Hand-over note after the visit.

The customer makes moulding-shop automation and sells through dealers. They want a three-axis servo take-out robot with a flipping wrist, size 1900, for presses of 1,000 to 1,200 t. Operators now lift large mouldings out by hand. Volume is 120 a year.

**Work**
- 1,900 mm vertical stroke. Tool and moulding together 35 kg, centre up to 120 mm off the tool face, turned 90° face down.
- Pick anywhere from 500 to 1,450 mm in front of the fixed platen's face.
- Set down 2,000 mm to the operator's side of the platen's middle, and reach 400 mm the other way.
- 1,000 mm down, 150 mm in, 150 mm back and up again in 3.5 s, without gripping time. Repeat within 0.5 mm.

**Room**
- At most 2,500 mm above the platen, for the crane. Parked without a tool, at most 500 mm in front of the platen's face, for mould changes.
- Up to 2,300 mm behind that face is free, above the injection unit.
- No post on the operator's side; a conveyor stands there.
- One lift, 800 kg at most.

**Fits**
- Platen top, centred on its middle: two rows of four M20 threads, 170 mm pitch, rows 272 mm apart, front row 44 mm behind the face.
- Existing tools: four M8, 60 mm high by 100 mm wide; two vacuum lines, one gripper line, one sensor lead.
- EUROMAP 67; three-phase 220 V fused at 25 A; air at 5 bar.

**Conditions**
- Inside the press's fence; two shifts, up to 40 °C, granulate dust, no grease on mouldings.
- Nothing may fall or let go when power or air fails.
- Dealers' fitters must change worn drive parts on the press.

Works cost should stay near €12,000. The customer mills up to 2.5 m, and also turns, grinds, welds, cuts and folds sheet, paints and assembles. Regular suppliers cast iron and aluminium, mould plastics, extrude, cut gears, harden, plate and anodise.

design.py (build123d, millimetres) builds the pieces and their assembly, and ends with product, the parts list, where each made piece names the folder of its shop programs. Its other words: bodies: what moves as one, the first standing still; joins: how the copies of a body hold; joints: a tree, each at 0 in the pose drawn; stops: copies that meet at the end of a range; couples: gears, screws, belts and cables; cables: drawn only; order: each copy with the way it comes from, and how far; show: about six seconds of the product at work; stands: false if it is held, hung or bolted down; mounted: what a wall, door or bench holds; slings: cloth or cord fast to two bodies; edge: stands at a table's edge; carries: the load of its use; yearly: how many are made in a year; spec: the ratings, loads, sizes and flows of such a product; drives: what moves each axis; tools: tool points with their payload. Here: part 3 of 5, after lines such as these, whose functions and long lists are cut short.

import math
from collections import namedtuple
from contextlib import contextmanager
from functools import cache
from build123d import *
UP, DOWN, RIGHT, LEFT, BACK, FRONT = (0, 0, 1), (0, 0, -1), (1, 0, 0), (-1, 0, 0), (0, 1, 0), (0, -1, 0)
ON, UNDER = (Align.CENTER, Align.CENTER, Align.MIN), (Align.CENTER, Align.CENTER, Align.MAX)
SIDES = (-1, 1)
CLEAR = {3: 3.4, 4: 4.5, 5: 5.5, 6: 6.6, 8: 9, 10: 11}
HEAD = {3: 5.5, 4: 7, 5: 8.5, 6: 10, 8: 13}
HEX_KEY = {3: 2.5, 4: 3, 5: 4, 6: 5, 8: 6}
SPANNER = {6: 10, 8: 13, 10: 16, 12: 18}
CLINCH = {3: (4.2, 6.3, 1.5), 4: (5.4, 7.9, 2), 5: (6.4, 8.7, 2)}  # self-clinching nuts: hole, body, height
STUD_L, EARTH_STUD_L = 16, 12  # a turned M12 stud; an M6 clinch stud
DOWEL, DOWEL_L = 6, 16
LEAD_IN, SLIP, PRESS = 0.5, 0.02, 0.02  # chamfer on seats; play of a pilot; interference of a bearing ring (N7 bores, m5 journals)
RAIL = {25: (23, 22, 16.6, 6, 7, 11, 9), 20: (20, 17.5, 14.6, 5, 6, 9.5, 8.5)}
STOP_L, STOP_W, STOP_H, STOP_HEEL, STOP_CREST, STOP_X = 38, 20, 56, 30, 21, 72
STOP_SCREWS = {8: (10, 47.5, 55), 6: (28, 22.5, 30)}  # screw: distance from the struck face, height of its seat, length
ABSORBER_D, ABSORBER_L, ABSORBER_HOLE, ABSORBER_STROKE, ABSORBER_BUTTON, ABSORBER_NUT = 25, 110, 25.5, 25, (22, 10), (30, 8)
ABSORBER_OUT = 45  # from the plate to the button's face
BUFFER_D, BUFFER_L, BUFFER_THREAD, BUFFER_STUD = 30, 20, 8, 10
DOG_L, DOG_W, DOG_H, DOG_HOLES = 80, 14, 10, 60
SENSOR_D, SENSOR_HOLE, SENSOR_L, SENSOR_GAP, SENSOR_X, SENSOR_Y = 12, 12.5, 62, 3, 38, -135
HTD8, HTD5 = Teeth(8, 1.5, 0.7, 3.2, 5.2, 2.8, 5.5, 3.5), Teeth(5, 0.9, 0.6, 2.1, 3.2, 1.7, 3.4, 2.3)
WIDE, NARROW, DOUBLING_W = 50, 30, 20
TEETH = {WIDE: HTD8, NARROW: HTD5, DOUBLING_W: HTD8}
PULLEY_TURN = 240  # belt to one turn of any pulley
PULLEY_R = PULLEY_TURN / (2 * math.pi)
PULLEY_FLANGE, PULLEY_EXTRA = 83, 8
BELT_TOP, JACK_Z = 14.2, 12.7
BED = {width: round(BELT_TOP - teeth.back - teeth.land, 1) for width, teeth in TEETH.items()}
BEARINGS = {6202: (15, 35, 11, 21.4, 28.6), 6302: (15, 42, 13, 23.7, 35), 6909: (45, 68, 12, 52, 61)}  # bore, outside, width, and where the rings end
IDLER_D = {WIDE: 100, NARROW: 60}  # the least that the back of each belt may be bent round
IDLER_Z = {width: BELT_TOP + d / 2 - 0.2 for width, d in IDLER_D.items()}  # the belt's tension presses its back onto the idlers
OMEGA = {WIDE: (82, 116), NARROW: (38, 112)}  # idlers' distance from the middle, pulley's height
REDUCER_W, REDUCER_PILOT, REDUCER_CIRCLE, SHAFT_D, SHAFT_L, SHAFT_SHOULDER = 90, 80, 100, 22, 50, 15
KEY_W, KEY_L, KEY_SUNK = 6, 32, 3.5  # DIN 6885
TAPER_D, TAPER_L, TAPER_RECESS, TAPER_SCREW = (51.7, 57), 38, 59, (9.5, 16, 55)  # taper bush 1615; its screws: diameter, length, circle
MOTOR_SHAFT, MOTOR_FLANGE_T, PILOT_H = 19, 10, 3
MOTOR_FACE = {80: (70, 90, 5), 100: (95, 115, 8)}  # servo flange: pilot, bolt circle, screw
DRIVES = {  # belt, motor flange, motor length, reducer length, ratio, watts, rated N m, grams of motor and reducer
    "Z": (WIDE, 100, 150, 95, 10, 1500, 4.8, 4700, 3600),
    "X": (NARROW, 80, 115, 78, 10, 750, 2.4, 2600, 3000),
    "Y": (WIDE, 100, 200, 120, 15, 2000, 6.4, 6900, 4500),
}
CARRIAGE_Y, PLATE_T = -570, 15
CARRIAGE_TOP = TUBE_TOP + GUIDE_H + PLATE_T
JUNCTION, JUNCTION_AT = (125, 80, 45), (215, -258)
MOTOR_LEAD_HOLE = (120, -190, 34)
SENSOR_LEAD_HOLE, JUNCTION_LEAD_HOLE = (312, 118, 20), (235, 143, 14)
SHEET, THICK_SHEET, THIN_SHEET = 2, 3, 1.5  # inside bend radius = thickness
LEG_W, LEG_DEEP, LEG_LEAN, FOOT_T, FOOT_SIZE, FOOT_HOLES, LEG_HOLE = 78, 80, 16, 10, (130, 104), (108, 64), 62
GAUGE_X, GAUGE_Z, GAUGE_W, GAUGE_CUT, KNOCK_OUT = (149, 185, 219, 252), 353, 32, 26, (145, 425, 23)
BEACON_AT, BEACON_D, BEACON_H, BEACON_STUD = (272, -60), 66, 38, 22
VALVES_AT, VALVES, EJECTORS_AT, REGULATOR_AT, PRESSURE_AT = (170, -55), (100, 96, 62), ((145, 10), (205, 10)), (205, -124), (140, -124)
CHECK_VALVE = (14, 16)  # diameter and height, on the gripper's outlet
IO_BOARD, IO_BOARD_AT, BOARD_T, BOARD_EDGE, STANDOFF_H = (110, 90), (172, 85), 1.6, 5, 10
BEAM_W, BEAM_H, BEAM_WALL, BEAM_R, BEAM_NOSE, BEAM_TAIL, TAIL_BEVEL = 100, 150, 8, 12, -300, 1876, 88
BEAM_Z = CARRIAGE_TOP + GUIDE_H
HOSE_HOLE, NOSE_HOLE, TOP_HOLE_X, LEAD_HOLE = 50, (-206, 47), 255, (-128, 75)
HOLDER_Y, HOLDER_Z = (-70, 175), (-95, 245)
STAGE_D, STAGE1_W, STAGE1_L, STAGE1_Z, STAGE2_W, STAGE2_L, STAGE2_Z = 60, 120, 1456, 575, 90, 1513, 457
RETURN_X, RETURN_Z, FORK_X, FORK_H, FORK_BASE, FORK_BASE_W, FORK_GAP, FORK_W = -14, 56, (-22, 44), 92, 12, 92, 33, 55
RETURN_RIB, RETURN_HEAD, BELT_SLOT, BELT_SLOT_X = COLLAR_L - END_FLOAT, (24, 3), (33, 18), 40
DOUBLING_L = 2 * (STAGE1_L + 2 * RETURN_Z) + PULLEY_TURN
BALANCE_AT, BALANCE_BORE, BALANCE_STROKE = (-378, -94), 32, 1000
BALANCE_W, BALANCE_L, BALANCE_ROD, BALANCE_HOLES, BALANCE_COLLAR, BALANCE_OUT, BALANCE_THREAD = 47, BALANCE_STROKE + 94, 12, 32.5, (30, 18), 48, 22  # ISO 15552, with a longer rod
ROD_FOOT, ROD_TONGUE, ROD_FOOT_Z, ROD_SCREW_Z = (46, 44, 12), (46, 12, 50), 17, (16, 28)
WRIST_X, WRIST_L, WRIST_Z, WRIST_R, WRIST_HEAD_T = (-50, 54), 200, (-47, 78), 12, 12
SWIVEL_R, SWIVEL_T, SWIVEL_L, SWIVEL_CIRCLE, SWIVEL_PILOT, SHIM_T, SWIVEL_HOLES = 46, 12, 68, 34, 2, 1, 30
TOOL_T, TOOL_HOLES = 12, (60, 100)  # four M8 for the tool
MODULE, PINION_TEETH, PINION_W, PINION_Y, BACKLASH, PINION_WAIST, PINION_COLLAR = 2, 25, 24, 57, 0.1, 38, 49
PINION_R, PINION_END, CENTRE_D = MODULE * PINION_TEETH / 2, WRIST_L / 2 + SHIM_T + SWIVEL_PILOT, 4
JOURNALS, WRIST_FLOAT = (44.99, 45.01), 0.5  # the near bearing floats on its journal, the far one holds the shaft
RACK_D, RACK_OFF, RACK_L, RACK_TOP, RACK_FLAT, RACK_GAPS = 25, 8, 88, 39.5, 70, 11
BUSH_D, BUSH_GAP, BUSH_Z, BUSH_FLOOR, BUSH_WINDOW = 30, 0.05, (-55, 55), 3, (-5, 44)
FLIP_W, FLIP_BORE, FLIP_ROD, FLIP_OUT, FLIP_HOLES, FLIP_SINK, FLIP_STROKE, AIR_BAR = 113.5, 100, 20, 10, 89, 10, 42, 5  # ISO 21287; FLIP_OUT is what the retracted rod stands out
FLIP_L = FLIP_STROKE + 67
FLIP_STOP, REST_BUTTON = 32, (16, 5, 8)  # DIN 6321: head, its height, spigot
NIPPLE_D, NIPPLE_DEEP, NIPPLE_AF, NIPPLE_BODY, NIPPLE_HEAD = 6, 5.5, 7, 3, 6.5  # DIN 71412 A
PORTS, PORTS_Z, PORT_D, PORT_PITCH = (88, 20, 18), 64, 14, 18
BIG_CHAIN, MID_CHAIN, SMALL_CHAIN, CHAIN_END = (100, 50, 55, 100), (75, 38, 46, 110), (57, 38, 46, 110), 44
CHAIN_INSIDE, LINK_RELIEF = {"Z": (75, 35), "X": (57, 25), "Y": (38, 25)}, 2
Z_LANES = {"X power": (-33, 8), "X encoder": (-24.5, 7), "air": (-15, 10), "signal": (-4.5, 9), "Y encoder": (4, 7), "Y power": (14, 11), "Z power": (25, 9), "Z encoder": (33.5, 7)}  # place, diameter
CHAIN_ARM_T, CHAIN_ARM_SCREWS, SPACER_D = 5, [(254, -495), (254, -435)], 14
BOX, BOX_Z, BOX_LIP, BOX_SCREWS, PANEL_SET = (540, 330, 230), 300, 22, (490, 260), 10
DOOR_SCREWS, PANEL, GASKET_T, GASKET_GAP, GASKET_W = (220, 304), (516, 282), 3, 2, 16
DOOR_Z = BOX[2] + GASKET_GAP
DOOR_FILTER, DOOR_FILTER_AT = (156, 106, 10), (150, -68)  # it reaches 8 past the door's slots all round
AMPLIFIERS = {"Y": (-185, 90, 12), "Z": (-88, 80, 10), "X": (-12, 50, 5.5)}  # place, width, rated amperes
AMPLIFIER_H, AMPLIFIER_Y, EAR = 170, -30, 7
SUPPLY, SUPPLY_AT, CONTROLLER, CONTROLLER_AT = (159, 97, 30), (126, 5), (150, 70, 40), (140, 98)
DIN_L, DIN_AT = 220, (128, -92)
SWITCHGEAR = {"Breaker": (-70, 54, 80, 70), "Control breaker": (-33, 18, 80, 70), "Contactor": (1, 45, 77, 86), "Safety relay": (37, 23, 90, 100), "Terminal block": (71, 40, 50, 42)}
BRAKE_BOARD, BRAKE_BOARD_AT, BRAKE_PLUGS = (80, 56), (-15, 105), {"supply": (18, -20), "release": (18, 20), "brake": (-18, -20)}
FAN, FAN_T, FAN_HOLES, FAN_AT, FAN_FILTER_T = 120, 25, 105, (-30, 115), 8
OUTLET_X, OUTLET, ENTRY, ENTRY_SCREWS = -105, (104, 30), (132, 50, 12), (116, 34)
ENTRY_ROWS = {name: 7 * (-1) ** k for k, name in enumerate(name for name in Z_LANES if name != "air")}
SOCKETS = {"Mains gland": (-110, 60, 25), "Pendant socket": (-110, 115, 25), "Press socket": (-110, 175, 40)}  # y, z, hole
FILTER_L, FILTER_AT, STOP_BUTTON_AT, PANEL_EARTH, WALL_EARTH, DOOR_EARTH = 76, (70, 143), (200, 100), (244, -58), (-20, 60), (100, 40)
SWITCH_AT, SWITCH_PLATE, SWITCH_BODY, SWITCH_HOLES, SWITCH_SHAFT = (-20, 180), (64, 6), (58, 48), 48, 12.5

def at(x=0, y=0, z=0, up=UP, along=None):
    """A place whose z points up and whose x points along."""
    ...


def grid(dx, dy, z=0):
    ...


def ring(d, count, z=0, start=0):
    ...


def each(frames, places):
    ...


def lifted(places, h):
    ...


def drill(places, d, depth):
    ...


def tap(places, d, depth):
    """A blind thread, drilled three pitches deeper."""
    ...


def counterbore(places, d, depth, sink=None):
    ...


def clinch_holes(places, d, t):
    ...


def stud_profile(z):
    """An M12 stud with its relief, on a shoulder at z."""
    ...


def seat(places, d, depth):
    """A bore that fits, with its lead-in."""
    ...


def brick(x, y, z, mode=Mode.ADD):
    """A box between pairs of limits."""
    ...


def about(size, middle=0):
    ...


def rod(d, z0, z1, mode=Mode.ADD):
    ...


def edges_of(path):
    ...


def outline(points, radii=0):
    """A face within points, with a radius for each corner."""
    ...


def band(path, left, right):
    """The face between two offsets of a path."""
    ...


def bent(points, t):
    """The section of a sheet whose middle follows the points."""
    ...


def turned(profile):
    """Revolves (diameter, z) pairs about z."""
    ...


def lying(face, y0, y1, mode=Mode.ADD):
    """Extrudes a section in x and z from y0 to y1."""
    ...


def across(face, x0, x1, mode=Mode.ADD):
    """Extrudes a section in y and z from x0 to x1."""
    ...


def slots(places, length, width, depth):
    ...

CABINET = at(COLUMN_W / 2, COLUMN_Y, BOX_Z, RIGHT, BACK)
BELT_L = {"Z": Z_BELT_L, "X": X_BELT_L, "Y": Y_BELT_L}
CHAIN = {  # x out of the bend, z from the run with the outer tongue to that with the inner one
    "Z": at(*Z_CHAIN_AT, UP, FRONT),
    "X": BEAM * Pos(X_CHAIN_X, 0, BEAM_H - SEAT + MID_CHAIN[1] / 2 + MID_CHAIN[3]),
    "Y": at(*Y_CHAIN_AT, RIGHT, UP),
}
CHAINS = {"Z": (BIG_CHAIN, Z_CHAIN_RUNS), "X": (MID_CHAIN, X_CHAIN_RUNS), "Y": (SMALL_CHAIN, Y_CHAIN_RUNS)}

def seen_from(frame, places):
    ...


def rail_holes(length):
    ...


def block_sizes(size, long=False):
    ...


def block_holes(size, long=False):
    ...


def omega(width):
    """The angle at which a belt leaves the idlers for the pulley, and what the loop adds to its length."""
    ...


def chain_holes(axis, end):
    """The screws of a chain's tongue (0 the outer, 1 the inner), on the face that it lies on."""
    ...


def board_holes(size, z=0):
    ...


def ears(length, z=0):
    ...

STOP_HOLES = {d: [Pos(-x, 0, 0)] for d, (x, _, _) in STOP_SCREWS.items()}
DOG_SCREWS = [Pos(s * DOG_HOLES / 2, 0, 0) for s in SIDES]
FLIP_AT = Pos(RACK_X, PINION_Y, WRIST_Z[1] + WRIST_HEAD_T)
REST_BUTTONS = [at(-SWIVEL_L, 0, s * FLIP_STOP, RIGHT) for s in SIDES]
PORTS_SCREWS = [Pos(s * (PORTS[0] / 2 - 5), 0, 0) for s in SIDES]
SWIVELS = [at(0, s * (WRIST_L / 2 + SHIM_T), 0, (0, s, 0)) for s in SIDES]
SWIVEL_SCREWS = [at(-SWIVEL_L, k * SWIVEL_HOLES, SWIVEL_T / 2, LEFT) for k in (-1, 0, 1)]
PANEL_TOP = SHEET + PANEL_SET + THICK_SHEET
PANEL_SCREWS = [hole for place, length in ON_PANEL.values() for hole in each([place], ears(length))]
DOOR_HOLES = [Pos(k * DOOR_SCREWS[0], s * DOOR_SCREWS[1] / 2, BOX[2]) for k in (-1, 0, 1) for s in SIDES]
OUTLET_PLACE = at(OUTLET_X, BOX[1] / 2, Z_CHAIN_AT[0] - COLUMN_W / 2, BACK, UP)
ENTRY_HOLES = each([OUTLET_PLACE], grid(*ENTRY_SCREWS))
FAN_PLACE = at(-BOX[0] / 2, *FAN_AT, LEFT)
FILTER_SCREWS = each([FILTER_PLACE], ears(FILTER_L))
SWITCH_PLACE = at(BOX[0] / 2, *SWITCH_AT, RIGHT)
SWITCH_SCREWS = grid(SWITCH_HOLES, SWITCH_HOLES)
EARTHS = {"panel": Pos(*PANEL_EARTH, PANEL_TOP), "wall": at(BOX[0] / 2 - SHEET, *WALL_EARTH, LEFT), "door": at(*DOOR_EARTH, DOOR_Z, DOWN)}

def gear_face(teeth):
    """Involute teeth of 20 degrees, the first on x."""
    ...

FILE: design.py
def pinion_profile():
    end, shoulder, c = PINION_END, WRIST_L / 2 - BEARINGS[6909][2], LEAD_IN
    near, far = ([(d, z), (d, end - c), (d - 2 * c, end), (CENTRE_D, end), (0, end - CENTRE_D / 2 / math.tan(math.radians(30)))] for d, z in zip(JOURNALS, (shoulder - 2, shoulder)))
    near = [(d, -z) for d, z in near[::-1]] + [(PINION_WAIST, 8 - shoulder)]  # it passes the rack, so it has no collar
    return near + [(PINION_WAIST, shoulder - 10), (PINION_COLLAR, shoulder - 4), (PINION_COLLAR, shoulder)] + far


@cache
def make_pinion_shaft():
    end = PINION_END
    with BuildPart() as shaft:
        turned(pinion_profile())
        extrude(Pos(0, 0, PINION_Y - PINION_W / 2) * gear_face(PINION_TEETH), PINION_W, dir=UP)
        tap(each([at(0, 0, end), at(0, 0, -end, DOWN)], ring(SWIVEL_CIRCLE, 8)), 5, 11)
    return shaft.part


RACK_GAP_Z = [(2 - k) * math.pi * MODULE - RACK_TOP for k in range(RACK_GAPS)]


def rack_profile():
    d, c = RACK_D - 0.05, LEAD_IN
    return [(0, -RACK_L), (d - 2 * c, -RACK_L), (d, c - RACK_L), (d, -c), (d - 2 * c, 0), *stud_profile(0)]


@cache
def make_rack():
    slope, gap = math.tan(math.radians(20)), (math.pi * MODULE / 2 + BACKLASH) / 2
    tip, root = -RACK_OFF - MODULE, 1.25 * MODULE - RACK_OFF
    with BuildPart() as rack:
        turned(rack_profile())
        brick((-RACK_D, tip), about(RACK_D), (-RACK_L, RACK_FLAT - RACK_L), Mode.SUBTRACT)
        for z in RACK_GAP_Z:
            lying(outline([(x, z + s * (gap - (x + RACK_OFF) * slope)) for x, s in ((tip, -1), (root, -1), (root, 1), (tip, 1))]), *about(RACK_D), Mode.SUBTRACT)
    return rack.part


@cache
def make_rack_bush():  # a cup that guides the rack and keeps its grease off the moulding
    (low, top), d, c = BUSH_Z, BUSH_D - BUSH_GAP, LEAD_IN
    floor = low + BUSH_FLOOR
    with BuildPart() as bush:
        turned([(0, low), (d, low), (d, top - c), (d - 2 * c, top), (RACK_D + 2 * c, top), (RACK_D, top - c), (RACK_D, floor + 1), (RACK_D - 0.3, floor + 1), (RACK_D - 0.3, floor), (0, floor)])
        brick((-d, BUSH_WINDOW[0]), about(d), about(BUSH_WINDOW[1]), Mode.SUBTRACT)
    return bush.part


@cache
def make_swivel_cheek():
    with BuildPart() as cheek:
        extrude(outline([(-SWIVEL_L, -SWIVEL_R), (SWIVEL_R, -SWIVEL_R), (SWIVEL_R, SWIVEL_R), (-SWIVEL_L, SWIVEL_R)], [0, SWIVEL_R, SWIVEL_R, 0]), SWIVEL_T)
        seat([at(up=DOWN)], JOURNALS[1] + SLIP, SWIVEL_PILOT)
        drill(ring(SWIVEL_CIRCLE, 8, SWIVEL_T), CLEAR[5], SWIVEL_T)
        drill([Pos(-SWIVEL_R, s * SWIVEL_HOLES, SWIVEL_T) for s in SIDES], 5, SWIVEL_T)
        tap(SWIVEL_SCREWS, 6, 13)
    return cheek.part


@cache
def make_tool_plate():
    with BuildPart() as plate:
        brick((-SWIVEL_L - TOOL_T, -SWIVEL_L), about(WRIST_L + 2 * (SHIM_T + SWIVEL_T)), about(2 * SWIVEL_R))
        counterbore(lifted(each(SWIVELS, SWIVEL_SCREWS), TOOL_T), 6, TOOL_T)
        drill(each([at(-SWIVEL_L - TOOL_T, 0, 0, LEFT, UP)], grid(*TOOL_HOLES)), 8, TOOL_T)
        drill(REST_BUTTONS, REST_BUTTON[2], TOOL_T)
    return plate.part


# ---------------------------------------------------------------- control box and boards

@cache
def make_control_box():
    (w, h, d), t = BOX, SHEET
    y, z = (h - t) / 2, d - t / 2
    with BuildPart() as box:
        across(bent([(BOX_LIP - h / 2, z), (-y, z), (-y, t / 2), (y, t / 2), (y, z), (h / 2 - BOX_LIP, z)], t), *about(w))
        drill(grid(*BOX_SCREWS, t), CLEAR[8], t)
        clinch_holes(DOOR_HOLES + ENTRY_HOLES, 4, t)
        slots([OUTLET_PLACE], *OUTLET, t)
    return box.part


def box_end(side):
    (w, h, d), t = BOX, SHEET
    across(outline([(t - h / 2, t), (h / 2 - t, t), (h / 2 - t, d - t), (t - h / 2, d - t)], t + 0.5), *about(t, side * (w - t) / 2))


@cache
def make_fan_wall():
    with BuildPart() as wall:
        box_end(-1)
        slots([FAN_PLACE * Pos(0, 11 * k) for k in range(-4, 5)], 84, 6, SHEET)
        drill(each([FAN_PLACE], grid(FAN_HOLES, FAN_HOLES)), CLEAR[4], SHEET)
    return wall.part

@cache
def make_socket_wall():
    with BuildPart() as wall:
        box_end(1)
        clinch_holes(FILTER_SCREWS, 4, SHEET)
        drill([EARTHS["wall"]], 6, SHEET)
        drill([SWITCH_PLACE], SWITCH_SHAFT, SHEET)
        drill(each([SWITCH_PLACE], SWITCH_SCREWS), CLEAR[4], SHEET)
        for y, z, hole in SOCKETS.values():
            drill([at(BOX[0] / 2, y, z, RIGHT)], hole + 0.5, SHEET)
    return wall.part


@cache
def make_box_door():
    (w, h, _), d, t = BOX, DOOR_Z, SHEET
    with BuildPart() as door:
        across(bent([(-h / 2 - 2.5 * t, d - 15), (-h / 2 - 2.5 * t, d + t / 2), (h / 2 + 2.5 * t, d + t / 2), (h / 2 + 2.5 * t, d - 15)], t), *about(w))
        drill(lifted(DOOR_HOLES, GASKET_GAP + t), CLEAR[4], t)
        drill([Pos(*STOP_BUTTON_AT, d + t)], 22.5, t)
        drill([EARTHS["door"]], 6, t)
        slots([Pos(150, -110 + 12 * k, d + t) for k in range(8)], 140, 6, t)
    return door.part


@cache
def make_mounting_panel():
    with BuildPart() as panel:
        with BuildSketch(Plane.XY.offset(PANEL_TOP)):
            RectangleRounded(*PANEL, 5)
        extrude(amount=-THICK_SHEET)
        drill(grid(*BOX_SCREWS, PANEL_TOP), CLEAR[8], THICK_SHEET)
        clinch_holes(PANEL_SCREWS, 4, THICK_SHEET)
        drill(each([Pos(*BRAKE_BOARD_AT, PANEL_TOP)], board_holes(BRAKE_BOARD)), 3, THICK_SHEET)
        drill([EARTHS["panel"]], 6, THICK_SHEET)
    return panel.part


def circuit_board(size):
    with BuildPart() as board:
        Box(*size, BOARD_T, align=ON)
        drill(board_holes(size, BOARD_T), 3.2, BOARD_T)
    return board.part


@cache
def make_io_board():
    return circuit_board(IO_BOARD)


@cache
def make_brake_board():
    return circuit_board(BRAKE_BOARD)


# ---------------------------------------------------------------- standard parts

def hexagon(flats, z0, z1, mode=Mode.ADD):
    with BuildSketch(Plane.XY.offset(z0)) as section:
        RegularPolygon(flats / 2, 6, major_radius=False)
    extrude(section.sketch, z1 - z0, mode=mode)


@cache
def make_screw(d, length):
    with BuildPart() as screw:
        turned([(0, -length), (d, -length), (d, 0), (HEAD[d], 0), (HEAD[d], 0.9 * d), (HEAD[d] - 0.2 * d, d), (0, d)])
        hexagon(HEX_KEY[d], 0.45 * d, d, Mode.SUBTRACT)
    return screw.part


@cache
def make_button_screw(d, length):
    with BuildPart() as screw:
        turned([(0, -length), (d, -length), (d, 0), (1.9 * d, 0), (1.9 * d, 0.1 * d), (1.5 * d, 0.38 * d), (0.8 * d, 0.55 * d), (0, 0.55 * d)])
        hexagon(HEX_KEY[d - 1], 0.2 * d, d, Mode.SUBTRACT)
    return screw.part


@cache
def make_bolt(d, length):
    with BuildPart() as bolt:
        rod(d, -length, 0)
        hexagon(SPANNER[d], 0, 0.66 * d)
    return bolt.part


@cache
def make_nut(d):
    with BuildPart() as nut:
        hexagon(SPANNER[d], 0, {6: 5.2, 8: 6.8, 10: 8.4, 12: 10.8}[d])
        rod(d, 0, d, Mode.SUBTRACT)
    return nut.part


@cache
def make_clinch_nut(d):
    shank, body, height = CLINCH[d]
    with BuildPart() as nut:
        turned([(d, -0.9), (shank, -0.9), (shank, 0), (body, 0), (body, height), (d, height)])
    return nut.part


@cache
def make_earth_stud():
    with BuildPart() as stud:
        rod(6, 0, EARTH_STUD_L)
    return stud.part


def sleeve(bore, outside, length):
    with BuildPart() as part:
        rod(outside, 0, length)
        rod(bore, 0, length, Mode.SUBTRACT)
    return part.part


@cache
def make_dowel():
    with BuildPart() as pin:
        turned([(0, 0), (DOWEL - 1.2, 0), (DOWEL, 0.6), (DOWEL, DOWEL_L - 0.6), (DOWEL - 1.2, DOWEL_L), (0, DOWEL_L)])
    return pin.part


@cache
def make_axle_washer():
    return sleeve(13, 24, 2.5)


@cache
def make_shim_ring():
    return sleeve(BEARINGS[6909][0] + 0.1, 55, SHIM_T)


CHAIN_SPACER_L = CARRIAGE_TOP - PLATE_T - chain_holes("Z", 1)[0].position.Z


@cache
def make_chain_spacer():
    return sleeve(CLEAR[6], SPACER_D, CHAIN_SPACER_L)


@cache
def make_panel_spacer():
    return sleeve(CLEAR[8], 16, PANEL_SET)


@cache
def make_standoff():
    with BuildPart() as standoff:
        hexagon(5.5, 0, STANDOFF_H)
        rod(3, -5, 0)
        rod(3, STANDOFF_H - 6, STANDOFF_H, Mode.SUBTRACT)
    return standoff.part


@cache
def make_key():
    with BuildPart() as key:
        with BuildSketch():
            SlotOverall(KEY_L, KEY_W)
        extrude(amount=KEY_W)
    return key.part


@cache
def make_bearing_inner(number):
    bore, _, wide, lip, _ = BEARINGS[number]
    return sleeve(bore, lip, wide)


@cache
def make_bearing_outer(number):
    _, outside, wide, inner, lip = BEARINGS[number]
    with BuildPart() as outer:
        turned([(inner + 0.1, 0.3), (lip, 0.3), (lip, 0), (outside, 0), (outside, wide), (lip, wide), (lip, wide - 0.3), (inner + 0.1, wide - 0.3)])
    return outer.part


@cache
def make_buffer():
    with BuildPart() as buffer:
        turned([(0, -BUFFER_STUD), (BUFFER_THREAD, -BUFFER_STUD), (BUFFER_THREAD, 0), (BUFFER_D, 0), (BUFFER_D, BUFFER_L - 3), (BUFFER_D - 4, BUFFER_L), (0, BUFFER_L)])
    return buffer.part


ABSORBER_HEAD = ABSORBER_OUT - ABSORBER_BUTTON[1] - ABSORBER_STROKE


@cache
def make_absorber():  # its plunger gives only in an overrun, and is drawn in one with its body
    (button, _), tail, neck = ABSORBER_BUTTON, ABSORBER_HEAD - ABSORBER_L, ABSORBER_HEAD + ABSORBER_STROKE
    with BuildPart() as absorber:
        turned([(0, tail), (ABSORBER_D - 3, tail), (ABSORBER_D, tail + 1.5), (ABSORBER_D, ABSORBER_HEAD), (8, ABSORBER_HEAD), (8, neck), (button, neck), (button, ABSORBER_OUT - 1), (button - 2, ABSORBER_OUT), (0, ABSORBER_OUT)])
    return absorber.part


@cache
def make_absorber_nut():
    with BuildPart() as nut:
        hexagon(ABSORBER_NUT[0], 0, ABSORBER_NUT[1])
        rod(ABSORBER_D, 0, ABSORBER_NUT[1], Mode.SUBTRACT)
    return nut.part


@cache
def make_rest_button():
    head, h, spigot = REST_BUTTON
    with BuildPart() as button:
        turned([(0, -spigot), (spigot - 1, -spigot), (spigot + PRESS, 0.5 - spigot), (spigot + PRESS, 0), (head, 0), (head, h - 0.5), (head - 1, h), (0, h)])
    return button.part


@cache
def make_grease_nipple():
    with BuildPart() as nipple:
        Cylinder(NIPPLE_D / 2, NIPPLE_DEEP, align=UNDER)
        chamfer(nipple.edges().group_by(Axis.Z)[0], 0.6)
        with BuildSketch():
            RegularPolygon(NIPPLE_AF / 2, 6, major_radius=False, rotation=30)
        extrude(amount=NIPPLE_BODY)
        with BuildSketch(Plane(origin=(0, 0, NIPPLE_BODY), x_dir=RIGHT, z_dir=FRONT)):  # half the head
            Polygon((0, 0), (3, 0), (2.45, 1.4), (2.45, 2.8), (NIPPLE_HEAD / 2, 3.8), (NIPPLE_HEAD / 2, 4.9), (1.6, 7.5), (0, 7.5), align=None)
        revolve(axis=Axis.Z)
        with Locations((0, 0, NIPPLE_BODY + 7.5)):
            Cylinder(1, 1, mode=Mode.SUBTRACT)
            with Locations((0, 0, -0.9)):
                Sphere(0.9)  # the ball that closes it
        with Locations((0, 0, -NIPPLE_DEEP)):
            Cylinder(1.25, NIPPLE_DEEP + NIPPLE_BODY, align=ON, mode=Mode.SUBTRACT)
    return nipple.part


# ---------------------------------------------------------------- guides

def rail_section(size, play=0):
    w, h, waist = RAIL[size][0] / 2 + play, RAIL[size][1], RAIL[size][2] / 2 + play
    half = [(w, -play), (w, 0.45 * h), (waist, 0.58 * h), (waist, 0.68 * h), (w, 0.8 * h), (w, 0.95 * h + play), (w - 0.05 * h, h + play)]
    return outline(half + [(-y, z) for y, z in half[::-1]])


@cache
def make_rail(size, length):
    _, h, _, _, hole, head, sink = RAIL[size]
    with BuildPart() as rail:
        across(rail_section(size), *about(length))
        with Locations(*lifted(rail_holes(length), h)):
            CounterBoreHole(hole / 2, head / 2, sink, h)
    return rail.part


@cache
def make_block(size, long=False):
    h, gap, w, length, steel, _, _, deep = block_sizes(size, long)
    with BuildPart() as block:
        brick(about(steel), about(w), (gap, h))
        chamfer(block.edges().filter_by(Axis.X).group_by(Axis.Z)[-1], 0.8)
        brick(about(length), about(w - 1.5), (gap, h - 1.5))
        with Locations(at(length / 2, 0, h - 7, RIGHT)):  # grease nipple
            Cylinder(3, 8, align=ON)
        across(rail_section(size, 0.08), *about(length), Mode.SUBTRACT)
        drill(block_holes(size, long), RAIL[size][3], deep)
    return block.part


# ---------------------------------------------------------------- belts and pulleys

def tooth(teeth, play=0):
    """A belt's tooth, hanging from the pitch line."""
    half = [(teeth.root / 2 + play, 0), (teeth.root / 2 + play, -teeth.land), (teeth.tip / 2 + play, -teeth.land - teeth.high - play)]
    return outline(half + [(-x, z) for x, z in half[::-1]])


def flanks(teeth, x, z):
    """The corners of a tooth whose root is at x and z."""
    return [(x + s * w / 2, z - h) for s, w, h in ((-1, teeth.root, 0), (-1, teeth.tip, teeth.high), (1, teeth.tip, teeth.high), (1, teeth.root, 0))]


def along_path(path, distances):
    """Places on a path in x and y, with x along it."""
    edges, places = edges_of(path), []
    for s in distances:
        for edge in edges:
            if s <= edge.length + 1e-6 or edge is edges[-1]:
                t = min(s / edge.length, 1)
                places.append(Location(edge @ t, (0, 0, math.degrees(math.atan2((edge % t).Y, (edge % t).X)))))
                break
            s -= edge.length
    return places


def path_length(path):
    return sum(edge.length for edge in edges_of(path))


@cache
def make_belt(axis):
    length, width = BELT_L[axis], DRIVES[axis][0]
    teeth, bed = TEETH[width], BED[width]
    under = [p for k in range(length // teeth.pitch) for p in flanks(teeth, (k + 0.5) * teeth.pitch, bed)]
    with BuildPart() as belt:
        lying(Face(Wire.make_polygon([(0, BELT_TOP), (0, bed), *under, (length, bed), (length, BELT_TOP)])), *about(width))
    return belt.part


@cache
def make_belt_loop(width):
    """The part of an open belt that travels with its drive: under an idler, over the pulley, under the other idler."""
    (spread, height), teeth, (rise, _) = OMEGA[width], TEETH[width], omega(width)
    on_idler = [Vector(-spread, IDLER_Z[width]) + Vector(0, -IDLER_D[width] / 2 - teeth.back).rotate(Axis.Z, a) for a in (15, (15 + rise) / 2, rise)]
    on_pulley = Vector(0, height) + Vector(0, PULLEY_R).rotate(Axis.Z, rise)
    other = [Vector(-p.X, p.Y) for p in (on_pulley, *on_idler[::-1])]
    path = [tuple(on_idler), (on_idler[-1], on_pulley), (on_pulley, Vector(0, height + PULLEY_R), other[0]), tuple(other[:2]), tuple(other[1:])]
    middle = path_length(path) / 2
    count = int((middle - 12) // teeth.pitch)
    with BuildSketch() as section:
        add(band(path, teeth.back, teeth.land))
        with Locations(*along_path(path, [middle + k * teeth.pitch for k in range(-count, count + 1)])):
            add(tooth(teeth))
        with Locations((0, BELT_TOP + 0.1)):
            Rectangle(4 * spread, BELT_TOP, align=(Align.CENTER, Align.MAX), mode=Mode.SUBTRACT)
    with BuildPart() as loop:
        lying(section.sketch, *about(width))
    return loop.part


@cache
def make_doubling_belt():
    """An open length whose ends butt under the anchor, so that it can be threaded in with the arm in place."""
    r, out, span = PULLEY_R, PULLEY_R + HTD8.back, STAGE1_L + 2 * RETURN_Z
    path = [((-r, 0), (-r, span)), ((-r, span), (0, span + r), (r, span)), ((r, span), (r, 0)), ((r, 0), (0, -r), (-r, 0))]
    inside = [(p * Pos(*q)).position for p in along_path(path, range(0, DOUBLING_L, HTD8.pitch)) for q in flanks(HTD8, 0, -HTD8.land)]
    back = outline([(-out, -out), (out, -out), (out, span + out), (-out, span + out)], out)
    with BuildPart() as belt:
        lying(Face(back.outer_wire(), [Wire.make_polygon(inside)]), *about(DOUBLING_W))
    return belt.part


def toothed_pulley(width):
    """Teeth and flanges about z; a groove lies on x."""
    end, teeth = (width + PULLEY_EXTRA) / 2, TEETH[width]
    with BuildSketch() as section:
        Circle(PULLEY_R - teeth.land - 0.1)
        with Locations(*each(ring(2 * PULLEY_R, PULLEY_TURN // teeth.pitch), [Rot(0, 0, -90)])):
            add(tooth(teeth, teeth.pitch / 32), mode=Mode.SUBTRACT)
    extrude(section.sketch, end - 1.5, both=True)
    for s in SIDES:
        rod(PULLEY_FLANGE, s * (end - 1.5), s * end)


def taper(top, screws_from, mode, tight=0):
    """The cone of a taper bush whose small end is at top, and its two screws, which lie half in the bush and half in the hub."""
    d, length, circle = TAPER_SCREW
    with Locations((0, 0, top)):
        Cone((TAPER_D[1] + tight) / 2, (TAPER_D[0] + tight) / 2, TAPER_L, align=UNDER, mode=mode)
    with Locations(*ring(circle, 2, 0, 90)):
        with Locations((0, 0, screws_from)):
            Cylinder(d / 2, top - TAPER_L + length - screws_from, align=ON, mode=mode)


@cache
def make_taper_bush():  # its screws press it into the hub's cone, which shuts it on the shaft; drawn tightened
    with BuildPart() as bush:
        taper(0, -TAPER_L, Mode.ADD, PRESS)
        rod(SHAFT_D - SLIP, -TAPER_L, 0, Mode.SUBTRACT)
        brick((0, SHAFT_D / 2 + KEY_W - KEY_SUNK + 0.3), about(KEY_W + 0.02), (-TAPER_L, 0), Mode.SUBTRACT)
        brick((-TAPER_D[1], 0), about(1.5), (-TAPER_L, 0), Mode.SUBTRACT)
        with BuildSketch(Plane.XY.offset(-TAPER_L)):
            with Locations(*ring(TAPER_SCREW[2], 2, 0, 90)):
                RegularPolygon(2.4, 6, major_radius=False)
        extrude(amount=5, mode=Mode.SUBTRACT)
    return bush.part


@cache
def make_drive_pulley(width):
    end = (width + PULLEY_EXTRA) / 2
    with BuildPart() as pulley:
        toothed_pulley(width)
        taper(end, -end, Mode.SUBTRACT)
        if 2 * end > TAPER_L:
            rod(TAPER_RECESS, -end, end - TAPER_L, Mode.SUBTRACT)
    return pulley.part


@cache
def make_return_pulley():
    _, outside, wide, _, lip = BEARINGS[6202]
    end = (DOUBLING_W + PULLEY_EXTRA) / 2
    with BuildPart() as pulley:
        toothed_pulley(DOUBLING_W)
        rod(lip + 1.4, -end, end, Mode.SUBTRACT)
        seat([at(0, 0, end), at(0, 0, -end, DOWN)], outside - PRESS, end - RETURN_RIB / 2)
    return pulley.part


# ---------------------------------------------------------------- motors and reducers: flange on z = 0, shaft toward -z

def square(size, corner, z0, z1):
    with BuildSketch(Plane.XY.offset(z0)) as section:
        Rectangle(size, size)
        chamfer(section.vertices(), corner)
    extrude(section.sketch, z1 - z0)


def motor_holes(axis, z):
    return ring(MOTOR_FACE[DRIVES[axis][1]][1], 4, z, 45)


def motor_plugs(axis):
    """Where the power and the encoder lead leave a motor, which has its plugs toward x."""
    _, size, length, *_ = DRIVES[axis]
    return [Vector(size / 2 + 18, 0, z) for z in (length - 52, length - 16)]


@cache
def make_motor(axis):
    _, size, length, *_ = DRIVES[axis]
    pilot, _, screw = MOTOR_FACE[size]
    with BuildPart() as motor:
        square(size, 4, 0, length - 30)
        square(size - 4, 5, length - 30, length)
        rod(pilot - SLIP, -PILOT_H, 0)
        with Locations(*[Pos(p.position * 1.2) for p in motor_holes(axis, MOTOR_FLANGE_T / 1.2)]):  # the corners are relieved for the screws
            Box(size * 0.33, size * 0.33, length, align=ON, mode=Mode.SUBTRACT)
        drill(motor_holes(axis, MOTOR_FLANGE_T), CLEAR[screw], MOTOR_FLANGE_T)
        for plug, w in zip(motor_plugs(axis), (28, 20)):
            brick((size / 2 - 3, plug.X), about(w), about(w, plug.Z))
        rod(MOTOR_SHAFT + 0.1, -PILOT_H, length - 8, Mode.SUBTRACT)
        rod(size * 0.46 + 1, 17.9, length - 47.9, Mode.SUBTRACT)
    return motor.part


@cache
def make_rotor(axis):
    _, size, length, *_ = DRIVES[axis]
    with BuildPart() as rotor:
        rod(MOTOR_SHAFT, -35, length - 10)
        rod(size * 0.46, 18, length - 48)
    return rotor.part


@cache
def make_reducer(axis):
    _, size, _, length, *_ = DRIVES[axis]
    pilot, _, screw = MOTOR_FACE[size]
    with BuildPart() as reducer:
        square(REDUCER_W, 4, 0, length - 22)
        square(max(size, 82), 4, length - 22, length)
        rod(REDUCER_PILOT - SLIP, -PILOT_H, 0)
        drill(each([at(up=DOWN)], ring(REDUCER_CIRCLE, 4, 0, 45)), 6, 14)
        drill(motor_holes(axis, length), screw, 14)
        rod(pilot, length - PILOT_H - 1, length, Mode.SUBTRACT)
        rod(28.1, -PILOT_H, 12, Mode.SUBTRACT)
        rod(61, 11.9, length - 44.9, Mode.SUBTRACT)
        rod(34.1, length - 45, length, Mode.SUBTRACT)
    return reducer.part


KEY_SEAT = at(SHAFT_D / 2 - KEY_SUNK, 0, -(SHAFT_L + SHAFT_SHOULDER) / 2, RIGHT, UP)


@cache
def make_reducer_output(axis):
    with BuildPart() as output:
        turned([(0, -SHAFT_L), (SHAFT_D - 1, -SHAFT_L), (SHAFT_D - SLIP, 0.5 - SHAFT_L), (SHAFT_D - SLIP, -SHAFT_SHOULDER), (28, -SHAFT_SHOULDER), (28, 12), (60, 12), (60, DRIVES[axis][3] - 45), (0, DRIVES[axis][3] - 45)])
        drill([Pos(0, 0, DRIVES[axis][3] - 45)], 20.2, 16.1)
        slots(lifted([KEY_SEAT], KEY_W), KEY_L, KEY_W, KEY_W)
    return output.part


@cache
def make_reducer_input(axis):
    length = DRIVES[axis][3]
    with BuildPart() as hub:
        rod(34, length - 44, length - 6)
        rod(20, length - 61, length - 44)  # sun wheel
        rod(MOTOR_SHAFT, length - 36, length, Mode.SUBTRACT)
    return hub.part


# ---------------------------------------------------------------- cable chains

@cache
def make_chain(axis):
    """Side plates with a pivot at each link, two cross bars to a link, and a tongue at each end; the links are drawn as one"""
    (w, h, pitch, r), (lower, upper) = CHAINS[axis]
    inside, bar = CHAIN_INSIDE[axis][0] / 2, (h - CHAIN_INSIDE[axis][1]) / 2 - 1
    path = [((-lower, -r), (0, -r)), ((0, -r), (r, 0), (0, r)), ((0, r), (-upper, r))]
    count = round(path_length(path) / pitch)
    pitch = path_length(path) / count
    with BuildSketch() as link:
        Circle(h / 2 - 0.3)
        with Locations((pitch / 2, 0)):
            Rectangle(pitch, h - 0.6)
        with Locations((pitch, 0)):
            Circle(h / 2 + 1.2, mode=Mode.SUBTRACT)
        Circle(h * 0.2, mode=Mode.SUBTRACT)
    pivots = [p.position for p in along_path(path, [k * pitch for k in range(count + 1)])]
    places = [Location(a, (0, 0, math.degrees(math.atan2((b - a).Y, (b - a).X)))) for a, b in zip(pivots, pivots[1:])]
    side = band([((-lower - CHAIN_END, -r), (0, -r)), path[1], ((0, r), (-upper - CHAIN_END, r))], h / 2, h / 2)
    bars = [p * Pos(0, s * ((h - bar) / 2 - 1)) * Face.make_rect(pitch * 0.45, bar) for p in along_path(path, [(k + 0.5) * pitch for k in range(count)]) for s in SIDES]
    tongues = [Pos(-run - CHAIN_END / 2, z - h / 2 + 1.5) * Face.make_rect(CHAIN_END, 3) for run, z in ((lower, -r), (upper, r))]
    layers = [([side], s * inside, s * (w / 2 - LINK_RELIEF)) for s in SIDES] + [([p * link.sketch.face() for p in places], s * (w / 2 - LINK_RELIEF), s * w / 2) for s in SIDES]
    layers.append((bars + tongues, -inside, inside))
    with BuildPart() as chain:
        add([Solid.extrude(Plane.XZ.offset(-y0) * face, (0, y1 - y0, 0)) for faces, y0, y1 in layers for face in faces])
        drill(lifted(seen_from(CHAIN[axis], chain_holes(axis, 0) + chain_holes(axis, 1)), 3), CLEAR[5], 3)
    return chain.part


# ---------------------------------------------------------------- air

BALANCE_PORT = (0, -BALANCE_W / 2, 14)
BALANCE_TAIL = STAGE1_Z + ROD_FOOT_Z + ROD_TONGUE[1] / 2 - BEAM_Z - HOLDER_Z[0]


@cache
def make_balance_cylinder():
    with BuildPart() as barrel:
        with BuildSketch():
            RectangleRounded(BALANCE_W, BALANCE_W, 6)
        extrude(amount=BALANCE_L)
        rod(BALANCE_COLLAR[0], -BALANCE_COLLAR[1], 0)
        rod(BALANCE_BORE, 32, BALANCE_L - 32, Mode.SUBTRACT)
        rod(BALANCE_ROD + 0.1, -BALANCE_COLLAR[1], 32, Mode.SUBTRACT)
        drill(each([at(up=DOWN)], grid(BALANCE_HOLES, BALANCE_HOLES)), 6, 16)
        with Locations(at(*BALANCE_PORT, FRONT)):  # push-in elbow
            Cylinder(7, 18, align=ON)
        drill([at(0, -BALANCE_W / 2, BALANCE_L - BALANCE_PORT[2], FRONT)], 10, 1)  # a flush breather plug vents the upper side
    return barrel.part


@cache
def make_balance_rod():
    top, tip = 32 + BALANCE_STROKE + BALANCE_OUT + BALANCE_TAIL, BALANCE_TAIL - BALANCE_THREAD
    with BuildPart() as piston:
        turned([(0, tip), (10, tip), (10, BALANCE_TAIL), (BALANCE_ROD, BALANCE_TAIL), (BALANCE_ROD, top), (BALANCE_BORE - 0.1, top), (BALANCE_BORE - 0.1, top + 30), (0, top + 30)])
    return piston.part


FLIP_PORTS = [(-FLIP_W / 2, 0, z) for z in (16, FLIP_L - 16)]


@cache
def make_flip_cylinder():
    with BuildPart() as barrel:
        square(FLIP_W, 4, 0, FLIP_L)
        rod(FLIP_BORE, 18, FLIP_L - 17.5, Mode.SUBTRACT)
        rod(FLIP_ROD + 0.1, 0, 18, Mode.SUBTRACT)
        counterbore(grid(FLIP_HOLES, FLIP_HOLES, FLIP_L), 8, FLIP_L, FLIP_SINK)
        with Locations(*[at(*p, LEFT) for p in FLIP_PORTS]):  # flow controls with pilot check valves
            Cylinder(7, 24, align=ON)
        for x, z in ((-10, 28), (10, FLIP_L - 28)):  # reed switches
            brick(about(6, x), (FLIP_W / 2, FLIP_W / 2 + 3), about(28, z))
    return barrel.part


@cache
def make_flip_rod():
    end = RACK_TOP - FLIP_AT.position.Z
    spare = FLIP_OUT + FLIP_STROKE + end  # the stop bolts end the swing short of the end caps, deep in the air cushions
    under, over = 18 + spare, FLIP_L - FLIP_STROKE - 17.5 + spare
    with BuildPart() as piston:
        turned([(0, end), (FLIP_ROD, end), (FLIP_ROD, under), (FLIP_BORE - 0.1, under), (FLIP_BORE - 0.1, over), (0, over)])
        drill([at(0, 0, end, DOWN)], 12, 20)
    return piston.part


TOOL_PORT_X = [(k - 1.5) * PORT_PITCH for k in range(4)]


@cache
def make_tool_ports():
    with BuildPart() as ports:
        Box(*PORTS, align=ON)
        drill(lifted(PORTS_SCREWS, PORTS[2]), CLEAR[4], PORTS[2])
        outlets = [Pos(x, 0, PORTS[2]) for x in TOOL_PORT_X]  # the arm's lines come in on top, the tool's plug in at the front
        with Locations(*[at(x, PORTS[1] / 2, PORTS[2] / 2 + 1, BACK) for x in TOOL_PORT_X], *outlets):
            Cylinder(PORT_D / 2, 8, align=ON)
        drill(lifted(outlets, 8), 8, 12)
    return ports.part


def cased(length, width, height):
    """The case of a unit that is screwed down by two ears."""
    Box(length, width, height, align=ON)
    Box(length + 4 * EAR, min(width, 20), 3, align=ON)
    drill(ears(length, 3), CLEAR[4], 3)


@cache
def make_valve_island():
    length, width, height = VALVES
    with BuildPart() as island:
        cased(length, width, 24)
        with Locations(*[(19 * k, 0, 24) for k in range(-2, 3)]):
            Box(18, width - 10, height - 24, align=ON)
        with Locations((0, 0, height)):  # pilot check valve on the gripper's outlet
            Cylinder(CHECK_VALVE[0] / 2, CHECK_VALVE[1], align=ON)
    return island.part


@cache
def make_ejector():
    with BuildPart() as ejector:
        cased(28, 22, 30)
        rod(16, 30, 60)
    return ejector.part


@cache
def make_balance_regulator():
    with BuildPart() as regulator:
        cased(30, 30, 24)
        rod(24, 24, 58)
    return regulator.part


@cache
def make_pressure_switch():
    with BuildPart() as switch:
        cased(28, 22, 30)
    return switch.part


@cache
def make_filter_regulator():
    x = FILTER_L / 2 - 25
    with BuildPart() as unit:
        cased(FILTER_L, 50, 56)
        with Locations(at(x, -25, 30, FRONT)):
            Cylinder(21, 85, align=ON)
        with Locations(at(x, 25, 30, BACK)):
            Cylinder(17, 45, align=ON)
        with Locations((x, 0, 56)):  # gauge
            Cylinder(20, 20, align=ON)
        with Locations((13 - FILTER_L / 2, 0, 56)):  # knob of the shut-off valve, on the inlet
            Cylinder(11, 14, align=ON)
    return unit.part


# ---------------------------------------------------------------- electrics

@cache
def make_sensor():
    """Its face is on z = 0."""
    with BuildPart() as sensor:
        rod(SENSOR_D, 0, SENSOR_L - 8)
        rod(8, SENSOR_L - 8, SENSOR_L)
    return sensor.part


@cache
def make_panel_nut(d):
    with BuildPart() as nut:
        hexagon(d + 5, 0, 4)
        rod(d, 0, 4, Mode.SUBTRACT)
    return nut.part


GROMMETS = {  # length and width of the hole, wall
    "Floor grommet": (SENSOR_LEAD_HOLE[2], SENSOR_LEAD_HOLE[2], SHEET),
    "Leg grommet": (JUNCTION_LEAD_HOLE[2], JUNCTION_LEAD_HOLE[2], THICK_SHEET),
    "Deck grommet": (LEG_HOLE, LEG_HOLE, SHEET),
    "Foot grommet": (LEG_HOLE, LEG_HOLE, PLATE_T + FOOT_T),
    "Plate grommet": (MOTOR_LEAD_HOLE[2], MOTOR_LEAD_HOLE[2], PLATE_T),
    "Beam grommet": (HOSE_HOLE, HOSE_HOLE, BEAM_WALL),
}


@cache
def make_grommet(name):
    """It sits in a wall below z = 0."""
    length, width, wall = GROMMETS[name]

    def oval(grow, z):
        return Pos(0, 0, z) * outline([(i * (length / 2 + grow), j * (width / 2 + grow)) for i, j in ((1, 1), (-1, 1), (-1, -1), (1, -1))], width / 2 + grow)

    with BuildPart() as rubber:
        for grow, z, thick in ((2, 0, 1.5), (0, -wall, wall), (0.9, -wall - 1.5, 1.5)):
            extrude(oval(grow, z), thick, dir=UP)
        extrude(oval(-2, 1.5), wall + 3, dir=DOWN, mode=Mode.SUBTRACT)
    return rubber.part


@cache
def make_cable_entry():
    with BuildPart() as entry:
        with BuildSketch():
            RectangleRounded(*ENTRY[:2], 6)
        extrude(amount=ENTRY[2])
        drill(grid(*ENTRY_SCREWS, ENTRY[2]), CLEAR[4], ENTRY[2])
        for name, row in ENTRY_ROWS.items():
            drill([Pos(Z_LANES[name][0], row, ENTRY[2])], Z_LANES[name][1], ENTRY[2])
    return entry.part


@cache
def make_door_gasket():
    (w, h, d), t = BOX, SHEET
    with BuildPart() as gasket:
        brick(about(w), about(h - 4 * t), (d, d + GASKET_T))
        brick(about(w - 4 * t), about(h - 4 * t - 2 * GASKET_W), (d, d + GASKET_T), Mode.SUBTRACT)
        for s in SIDES:  # its ends reach down to the walls' edges
            brick((s * w / 2, s * (w / 2 - 2 * t)), about(h - 2 * BOX_LIP), (d - t, d))
        drill(lifted(DOOR_HOLES, GASKET_T), CLEAR[4], GASKET_T)
    return gasket.part


@cache
def make_door_filter():
    with BuildPart() as mat:
        with Locations((*DOOR_FILTER_AT, DOOR_Z)):
            Box(*DOOR_FILTER, align=UNDER)
    return mat.part


@cache
def make_fan_filter():  # the mat behind its louvres is left out
    with BuildPart() as frame:
        Box(FAN + 4, FAN + 4, FAN_FILTER_T, align=ON)
        slots([Pos(0, 11 * k, FAN_FILTER_T) for k in range(-4, 5)], 90, 7, FAN_FILTER_T)
        drill(grid(FAN_HOLES, FAN_HOLES, FAN_FILTER_T), CLEAR[4], FAN_FILTER_T)
    return frame.part


@cache
def make_lock_washer():
    return sleeve(6.4, 11, 0.7)


@cache
def make_earth_lug():
    with BuildPart() as lug:
        rod(12, 0, 1)
        brick(about(6), (-14, 0), (0, 1))
        with Locations(at(0, -10, 3, FRONT)):
            Cylinder(3, 8, align=ON)
        rod(6.4, 0, 1, Mode.SUBTRACT)
    return lug.part


@cache
def make_vacuum_switch():
    with BuildPart() as switch:
        Box(GAUGE_W, GAUGE_W, 14, align=ON)
        brick(about(24), (-6, 12), (13.4, 14), Mode.SUBTRACT)
        with Locations(*[(9 * k, -11, 14) for k in (-1, 0, 1)]):
            Box(6, 4, 1, align=ON)
        Box(GAUGE_CUT - 0.2, GAUGE_CUT - 0.2, 9, align=UNDER)
        across(outline([(-GAUGE_CUT / 2 - 0.4, -THICK_SHEET), (GAUGE_CUT / 2 + 0.4, -THICK_SHEET), (GAUGE_CUT / 2 - 0.1, -8), (0.1 - GAUGE_CUT / 2, -8)]), -5, 5)
    return switch.part


@cache
def make_beacon():
    with BuildPart() as beacon:
        revolve(Plane.XZ * outline([(0, -14), (BEACON_STUD / 2, -14), (BEACON_STUD / 2, 0), (BEACON_D / 2, 0), (BEACON_D / 2 - 3, BEACON_H), (0, BEACON_H)], [0, 0, 0, 0, 9, 0]), Axis.Z)
    return beacon.part


@cache
def make_junction_box():
    with BuildPart() as box:
        with BuildSketch():
            RectangleRounded(*JUNCTION[:2], 6)
        extrude(amount=JUNCTION[2])
        with BuildSketch(Plane.XY.offset(JUNCTION[2] - 11)):  # the lid's seam
            RectangleRounded(*JUNCTION[:2], 6)
            RectangleRounded(JUNCTION[0] - 2, JUNCTION[1] - 2, 5, mode=Mode.SUBTRACT)
        extrude(amount=1, mode=Mode.SUBTRACT)
        counterbore(ears(JUNCTION[0] - 4 * EAR, JUNCTION[2]), 4, JUNCTION[2], JUNCTION[2] - 6)
    return box.part


@cache
def make_servo_drive(axis):
    width = AMPLIFIERS[axis][1]
    with BuildPart() as drive:
        cased(AMPLIFIER_H, width, AMPLIFIER_H)
        with Locations(*[(0, width / 2 - 4 - 6 * k, 6) for k in range(3)]):  # heat sink
            Box(AMPLIFIER_H, 3, 26, align=ON, mode=Mode.SUBTRACT)
        with Locations((-35, width / 4 - 3, AMPLIFIER_H), (35, 3 - width / 4, AMPLIFIER_H)):  # plugs
            Box(60, 14, 14, align=ON)
    return drive.part


@cache
def make_power_supply():
    with BuildPart() as supply:
        cased(*SUPPLY)
        brick((SUPPLY[0] / 2 - 14, SUPPLY[0] / 2), about(70), (16, SUPPLY[2]), Mode.SUBTRACT)
    return supply.part


@cache
def make_controller():
    with BuildPart() as controller:
        cased(*CONTROLLER)
        with Locations(*[(36 * k - 54, 22, CONTROLLER[2]) for k in range(4)]):
            Box(30, 12, 8, align=ON)
    return controller.part

@cache
def make_din_rail():  # EN 60715, 35 x 7.5
    half = [(13.5, 0), (13.5, 6.5), (17.5, 6.5), (17.5, 7.5), (12.5, 7.5), (12.5, 1)]
    with BuildPart() as rail:
        across(outline(half + [(-y, z) for y, z in half[::-1]]), *about(DIN_L))
        drill(ears(DIN_L - 4 * EAR, 1), CLEAR[4], 1)
    return rail.part


@cache
def make_switchgear(name):
    _, w, h, d = SWITCHGEAR[name]
    with BuildPart() as unit:
        brick(about(w), about(h), (4, d - 16))
        brick(about(w), about(min(45, h - 16)), (d - 16, d))
        brick(about(w), about(34), (4, 7.5), Mode.SUBTRACT)
        brick(about(w), about(35), (6.5, 7.5), Mode.SUBTRACT)
    return unit.part


@cache
def make_fan():
    with BuildPart() as fan:
        Box(FAN, FAN, FAN_T, align=UNDER)
        rod(FAN - 5, -FAN_T, 0, Mode.SUBTRACT)
        rod(42, -FAN_T, -1)
        with Locations(*ring(FAN / 1.7, 7, -FAN_T / 2)):
            Box(FAN / 2.6, 24, 1.5, rotation=(35, 0, 0))
        drill(grid(FAN_HOLES, FAN_HOLES), 4, FAN_T)
    return fan.part


@cache
def make_socket(name):
    d = SOCKETS[name][2]
    with BuildPart() as socket:
        rod(d, -12, 0)
        hexagon(d + 5, 0, 6)
        rod(d + 1, 6, 28)
        rod(d * 0.55, 14 if "socket" in name else -12, 28, Mode.SUBTRACT)
    return socket.part


@cache
def make_switch_front():
    """Plate, knob and shaft of the main switch."""
    size, t = SWITCH_PLATE
    with BuildPart() as front:
        square(size, 3, 0, t)
        rod(38, t, t + 3)
        brick(about(10), about(44), (t + 3, t + 26))
        rod(8, -SHEET - 6, 0)
        drill(lifted(SWITCH_SCREWS, t), CLEAR[4], t)
    return front.part


@cache
def make_switch_body():
    size, deep = SWITCH_BODY
    with BuildPart() as body:
        square(size, 2, -SHEET - deep, -SHEET)
        rod(8.1, -SHEET - 7, 0, Mode.SUBTRACT)
        drill(lifted(SWITCH_SCREWS, -SHEET), 4, 12)
    return body.part


@cache
def make_stop_button():
    with BuildPart() as button:
        turned([(0, -42), (21, -42), (21, -14), (22, -14), (22, 0), (30, 0), (30, 10), (20, 10), (20, 18), (40, 18), (40, 26), (26, 32), (0, 33)])
    return button.part


# ---------------------------------------------------------------- where each copy goes, in the order of assembly

places, joins, stops, couples, joints = {}, [], [], [], []
bodies, benches = {"frame": []}, [[]]


def way_of(place, local=UP):
    return [round(v, 4) for v in (place * Pos(*local)).position - place.position]


def point_of(place):
    return [round(v, 3) for v in place.position]


def copies(piece, body, spots):
    first = len(places.setdefault(piece, []))
    places[piece] += spots
    names = [f"{piece}-{first + k + 1}" for k in range(len(spots))]
    bodies.setdefault(body, []).extend(names)
    return names


def put(names, way=None, travel=40, **more):
    benches[-1].append({"put": names, **({"from": list(way), "travel": travel} if way else {}), **more})
    return names


def fit(piece, body, spots, travel=40, way=None, local=UP):
    """Copies that go in along their own z (or along local, or the product's way), one step for each direction."""
    names, steps = copies(piece, body, spots), {}
    for name, spot in zip(names, spots):
        steps.setdefault(tuple(way or way_of(spot, local)), []).append(name)
    for direction, step in steps.items():
        put(step, direction, travel)
    return names


def start(piece, body, spot):
    return put(copies(piece, body, [spot]))[0]


def screws(d, length, body, spots, above=0, kind="Screw", deep=0):
    return fit(f"{kind} M{d}x{length}", body, lifted(spots, above), length + deep + 4)


def turned_over(spots, depth):
    return each(spots, [at(0, 0, -depth, DOWN)])


def join(how, *names):
    """Joins the first copy to each of the others."""
    joins.extend([names[0], other, how] for other in names[1:])


@contextmanager
def group(name, way=None, travel=40, **more):
    benches.append([])
    yield
    steps = benches.pop()
    benches[-1].append({"group": name, "steps": steps})
    put(["@" + name], way, travel, **more)


def clinch(sheet, body, d, spots, t):
    """Self-clinching nuts behind these screws' places."""
    join("press", sheet, *fit(f"Clinch nut M{d}", body, turned_over(spots, t), 4))


def fit_earth(sheet, name, t):
    spot = CABINET * EARTHS[name]
    join("press", sheet, *fit("Earth stud", "frame", lifted([spot], -t), EARTH_STUD_L + 2, local=DOWN))
    for piece, z in (("Lock washer", 0), ("Earth lug", 0.7), ("Nut M6", 1.7)):
        fit(piece, "frame", lifted([spot], z), EARTH_STUD_L)


def hinge(name, on, place):
    joints.append({"name": name, "type": "hinge", "on": on, "moves": name, "at": point_of(place), "axis": way_of(place)})


def fit_rails(piece, body, size, length, spots, screw):
    fit(piece, body, spots)
    screws(RAIL[size][3], screw, body, each(spots, rail_holes(length)), RAIL[size][1] - RAIL[size][6])


def fit_bearings(number, inner_body, outer_body, spots):
    """Both rings of each bearing, pushed in along its z."""
    pairs = []
    for spot in spots:
        pairs.append(copies(f"Bearing {number} inner", inner_body, [spot]) + copies(f"Bearing {number} outer", outer_body, [spot]))
        put(pairs[-1], way_of(spot), 30)
    return pairs


def both_ends(place, z):
    return [place * at(0, 0, z), place * at(0, 0, -z, DOWN)]


def fit_stops(body, spots):
    names = fit("End stop", body, spots, 20)
    for d, (_, grip, length) in STOP_SCREWS.items():
        screws(d, length, body, each(spots, STOP_HOLES[d]), grip, deep=STOP_H - grip)
    return names


def fit_absorbers(body, spots, wall):
    """Shock absorbers, each held in its plate between two nuts."""
    names = fit("Shock absorber", body, spots, ABSORBER_L)
    fit("Absorber nut", body, spots, ABSORBER_OUT + 2)
    fit("Absorber nut", body, turned_over(spots, wall), ABSORBER_L - ABSORBER_HEAD - wall + 2)
    return names


def fit_dogs(body, spots):
    fit("Sensor dog", body, spots)
    screws(5, 12, body, each(spots, DOG_SCREWS), DOG_H - 5.5)


def fit_sensor(body, face, nut, wall=PLATE_T):
    """A proximity switch, held in its plate between two nuts."""
    fit("Lock nut M12", body, [face * Pos(0, 0, nut - wall - 4)], 60, way_of(face, FRONT))
    fit("Proximity switch", body, [face], SENSOR_L)
    fit("Lock nut M12", body, [face * Pos(0, 0, nut)], 30)
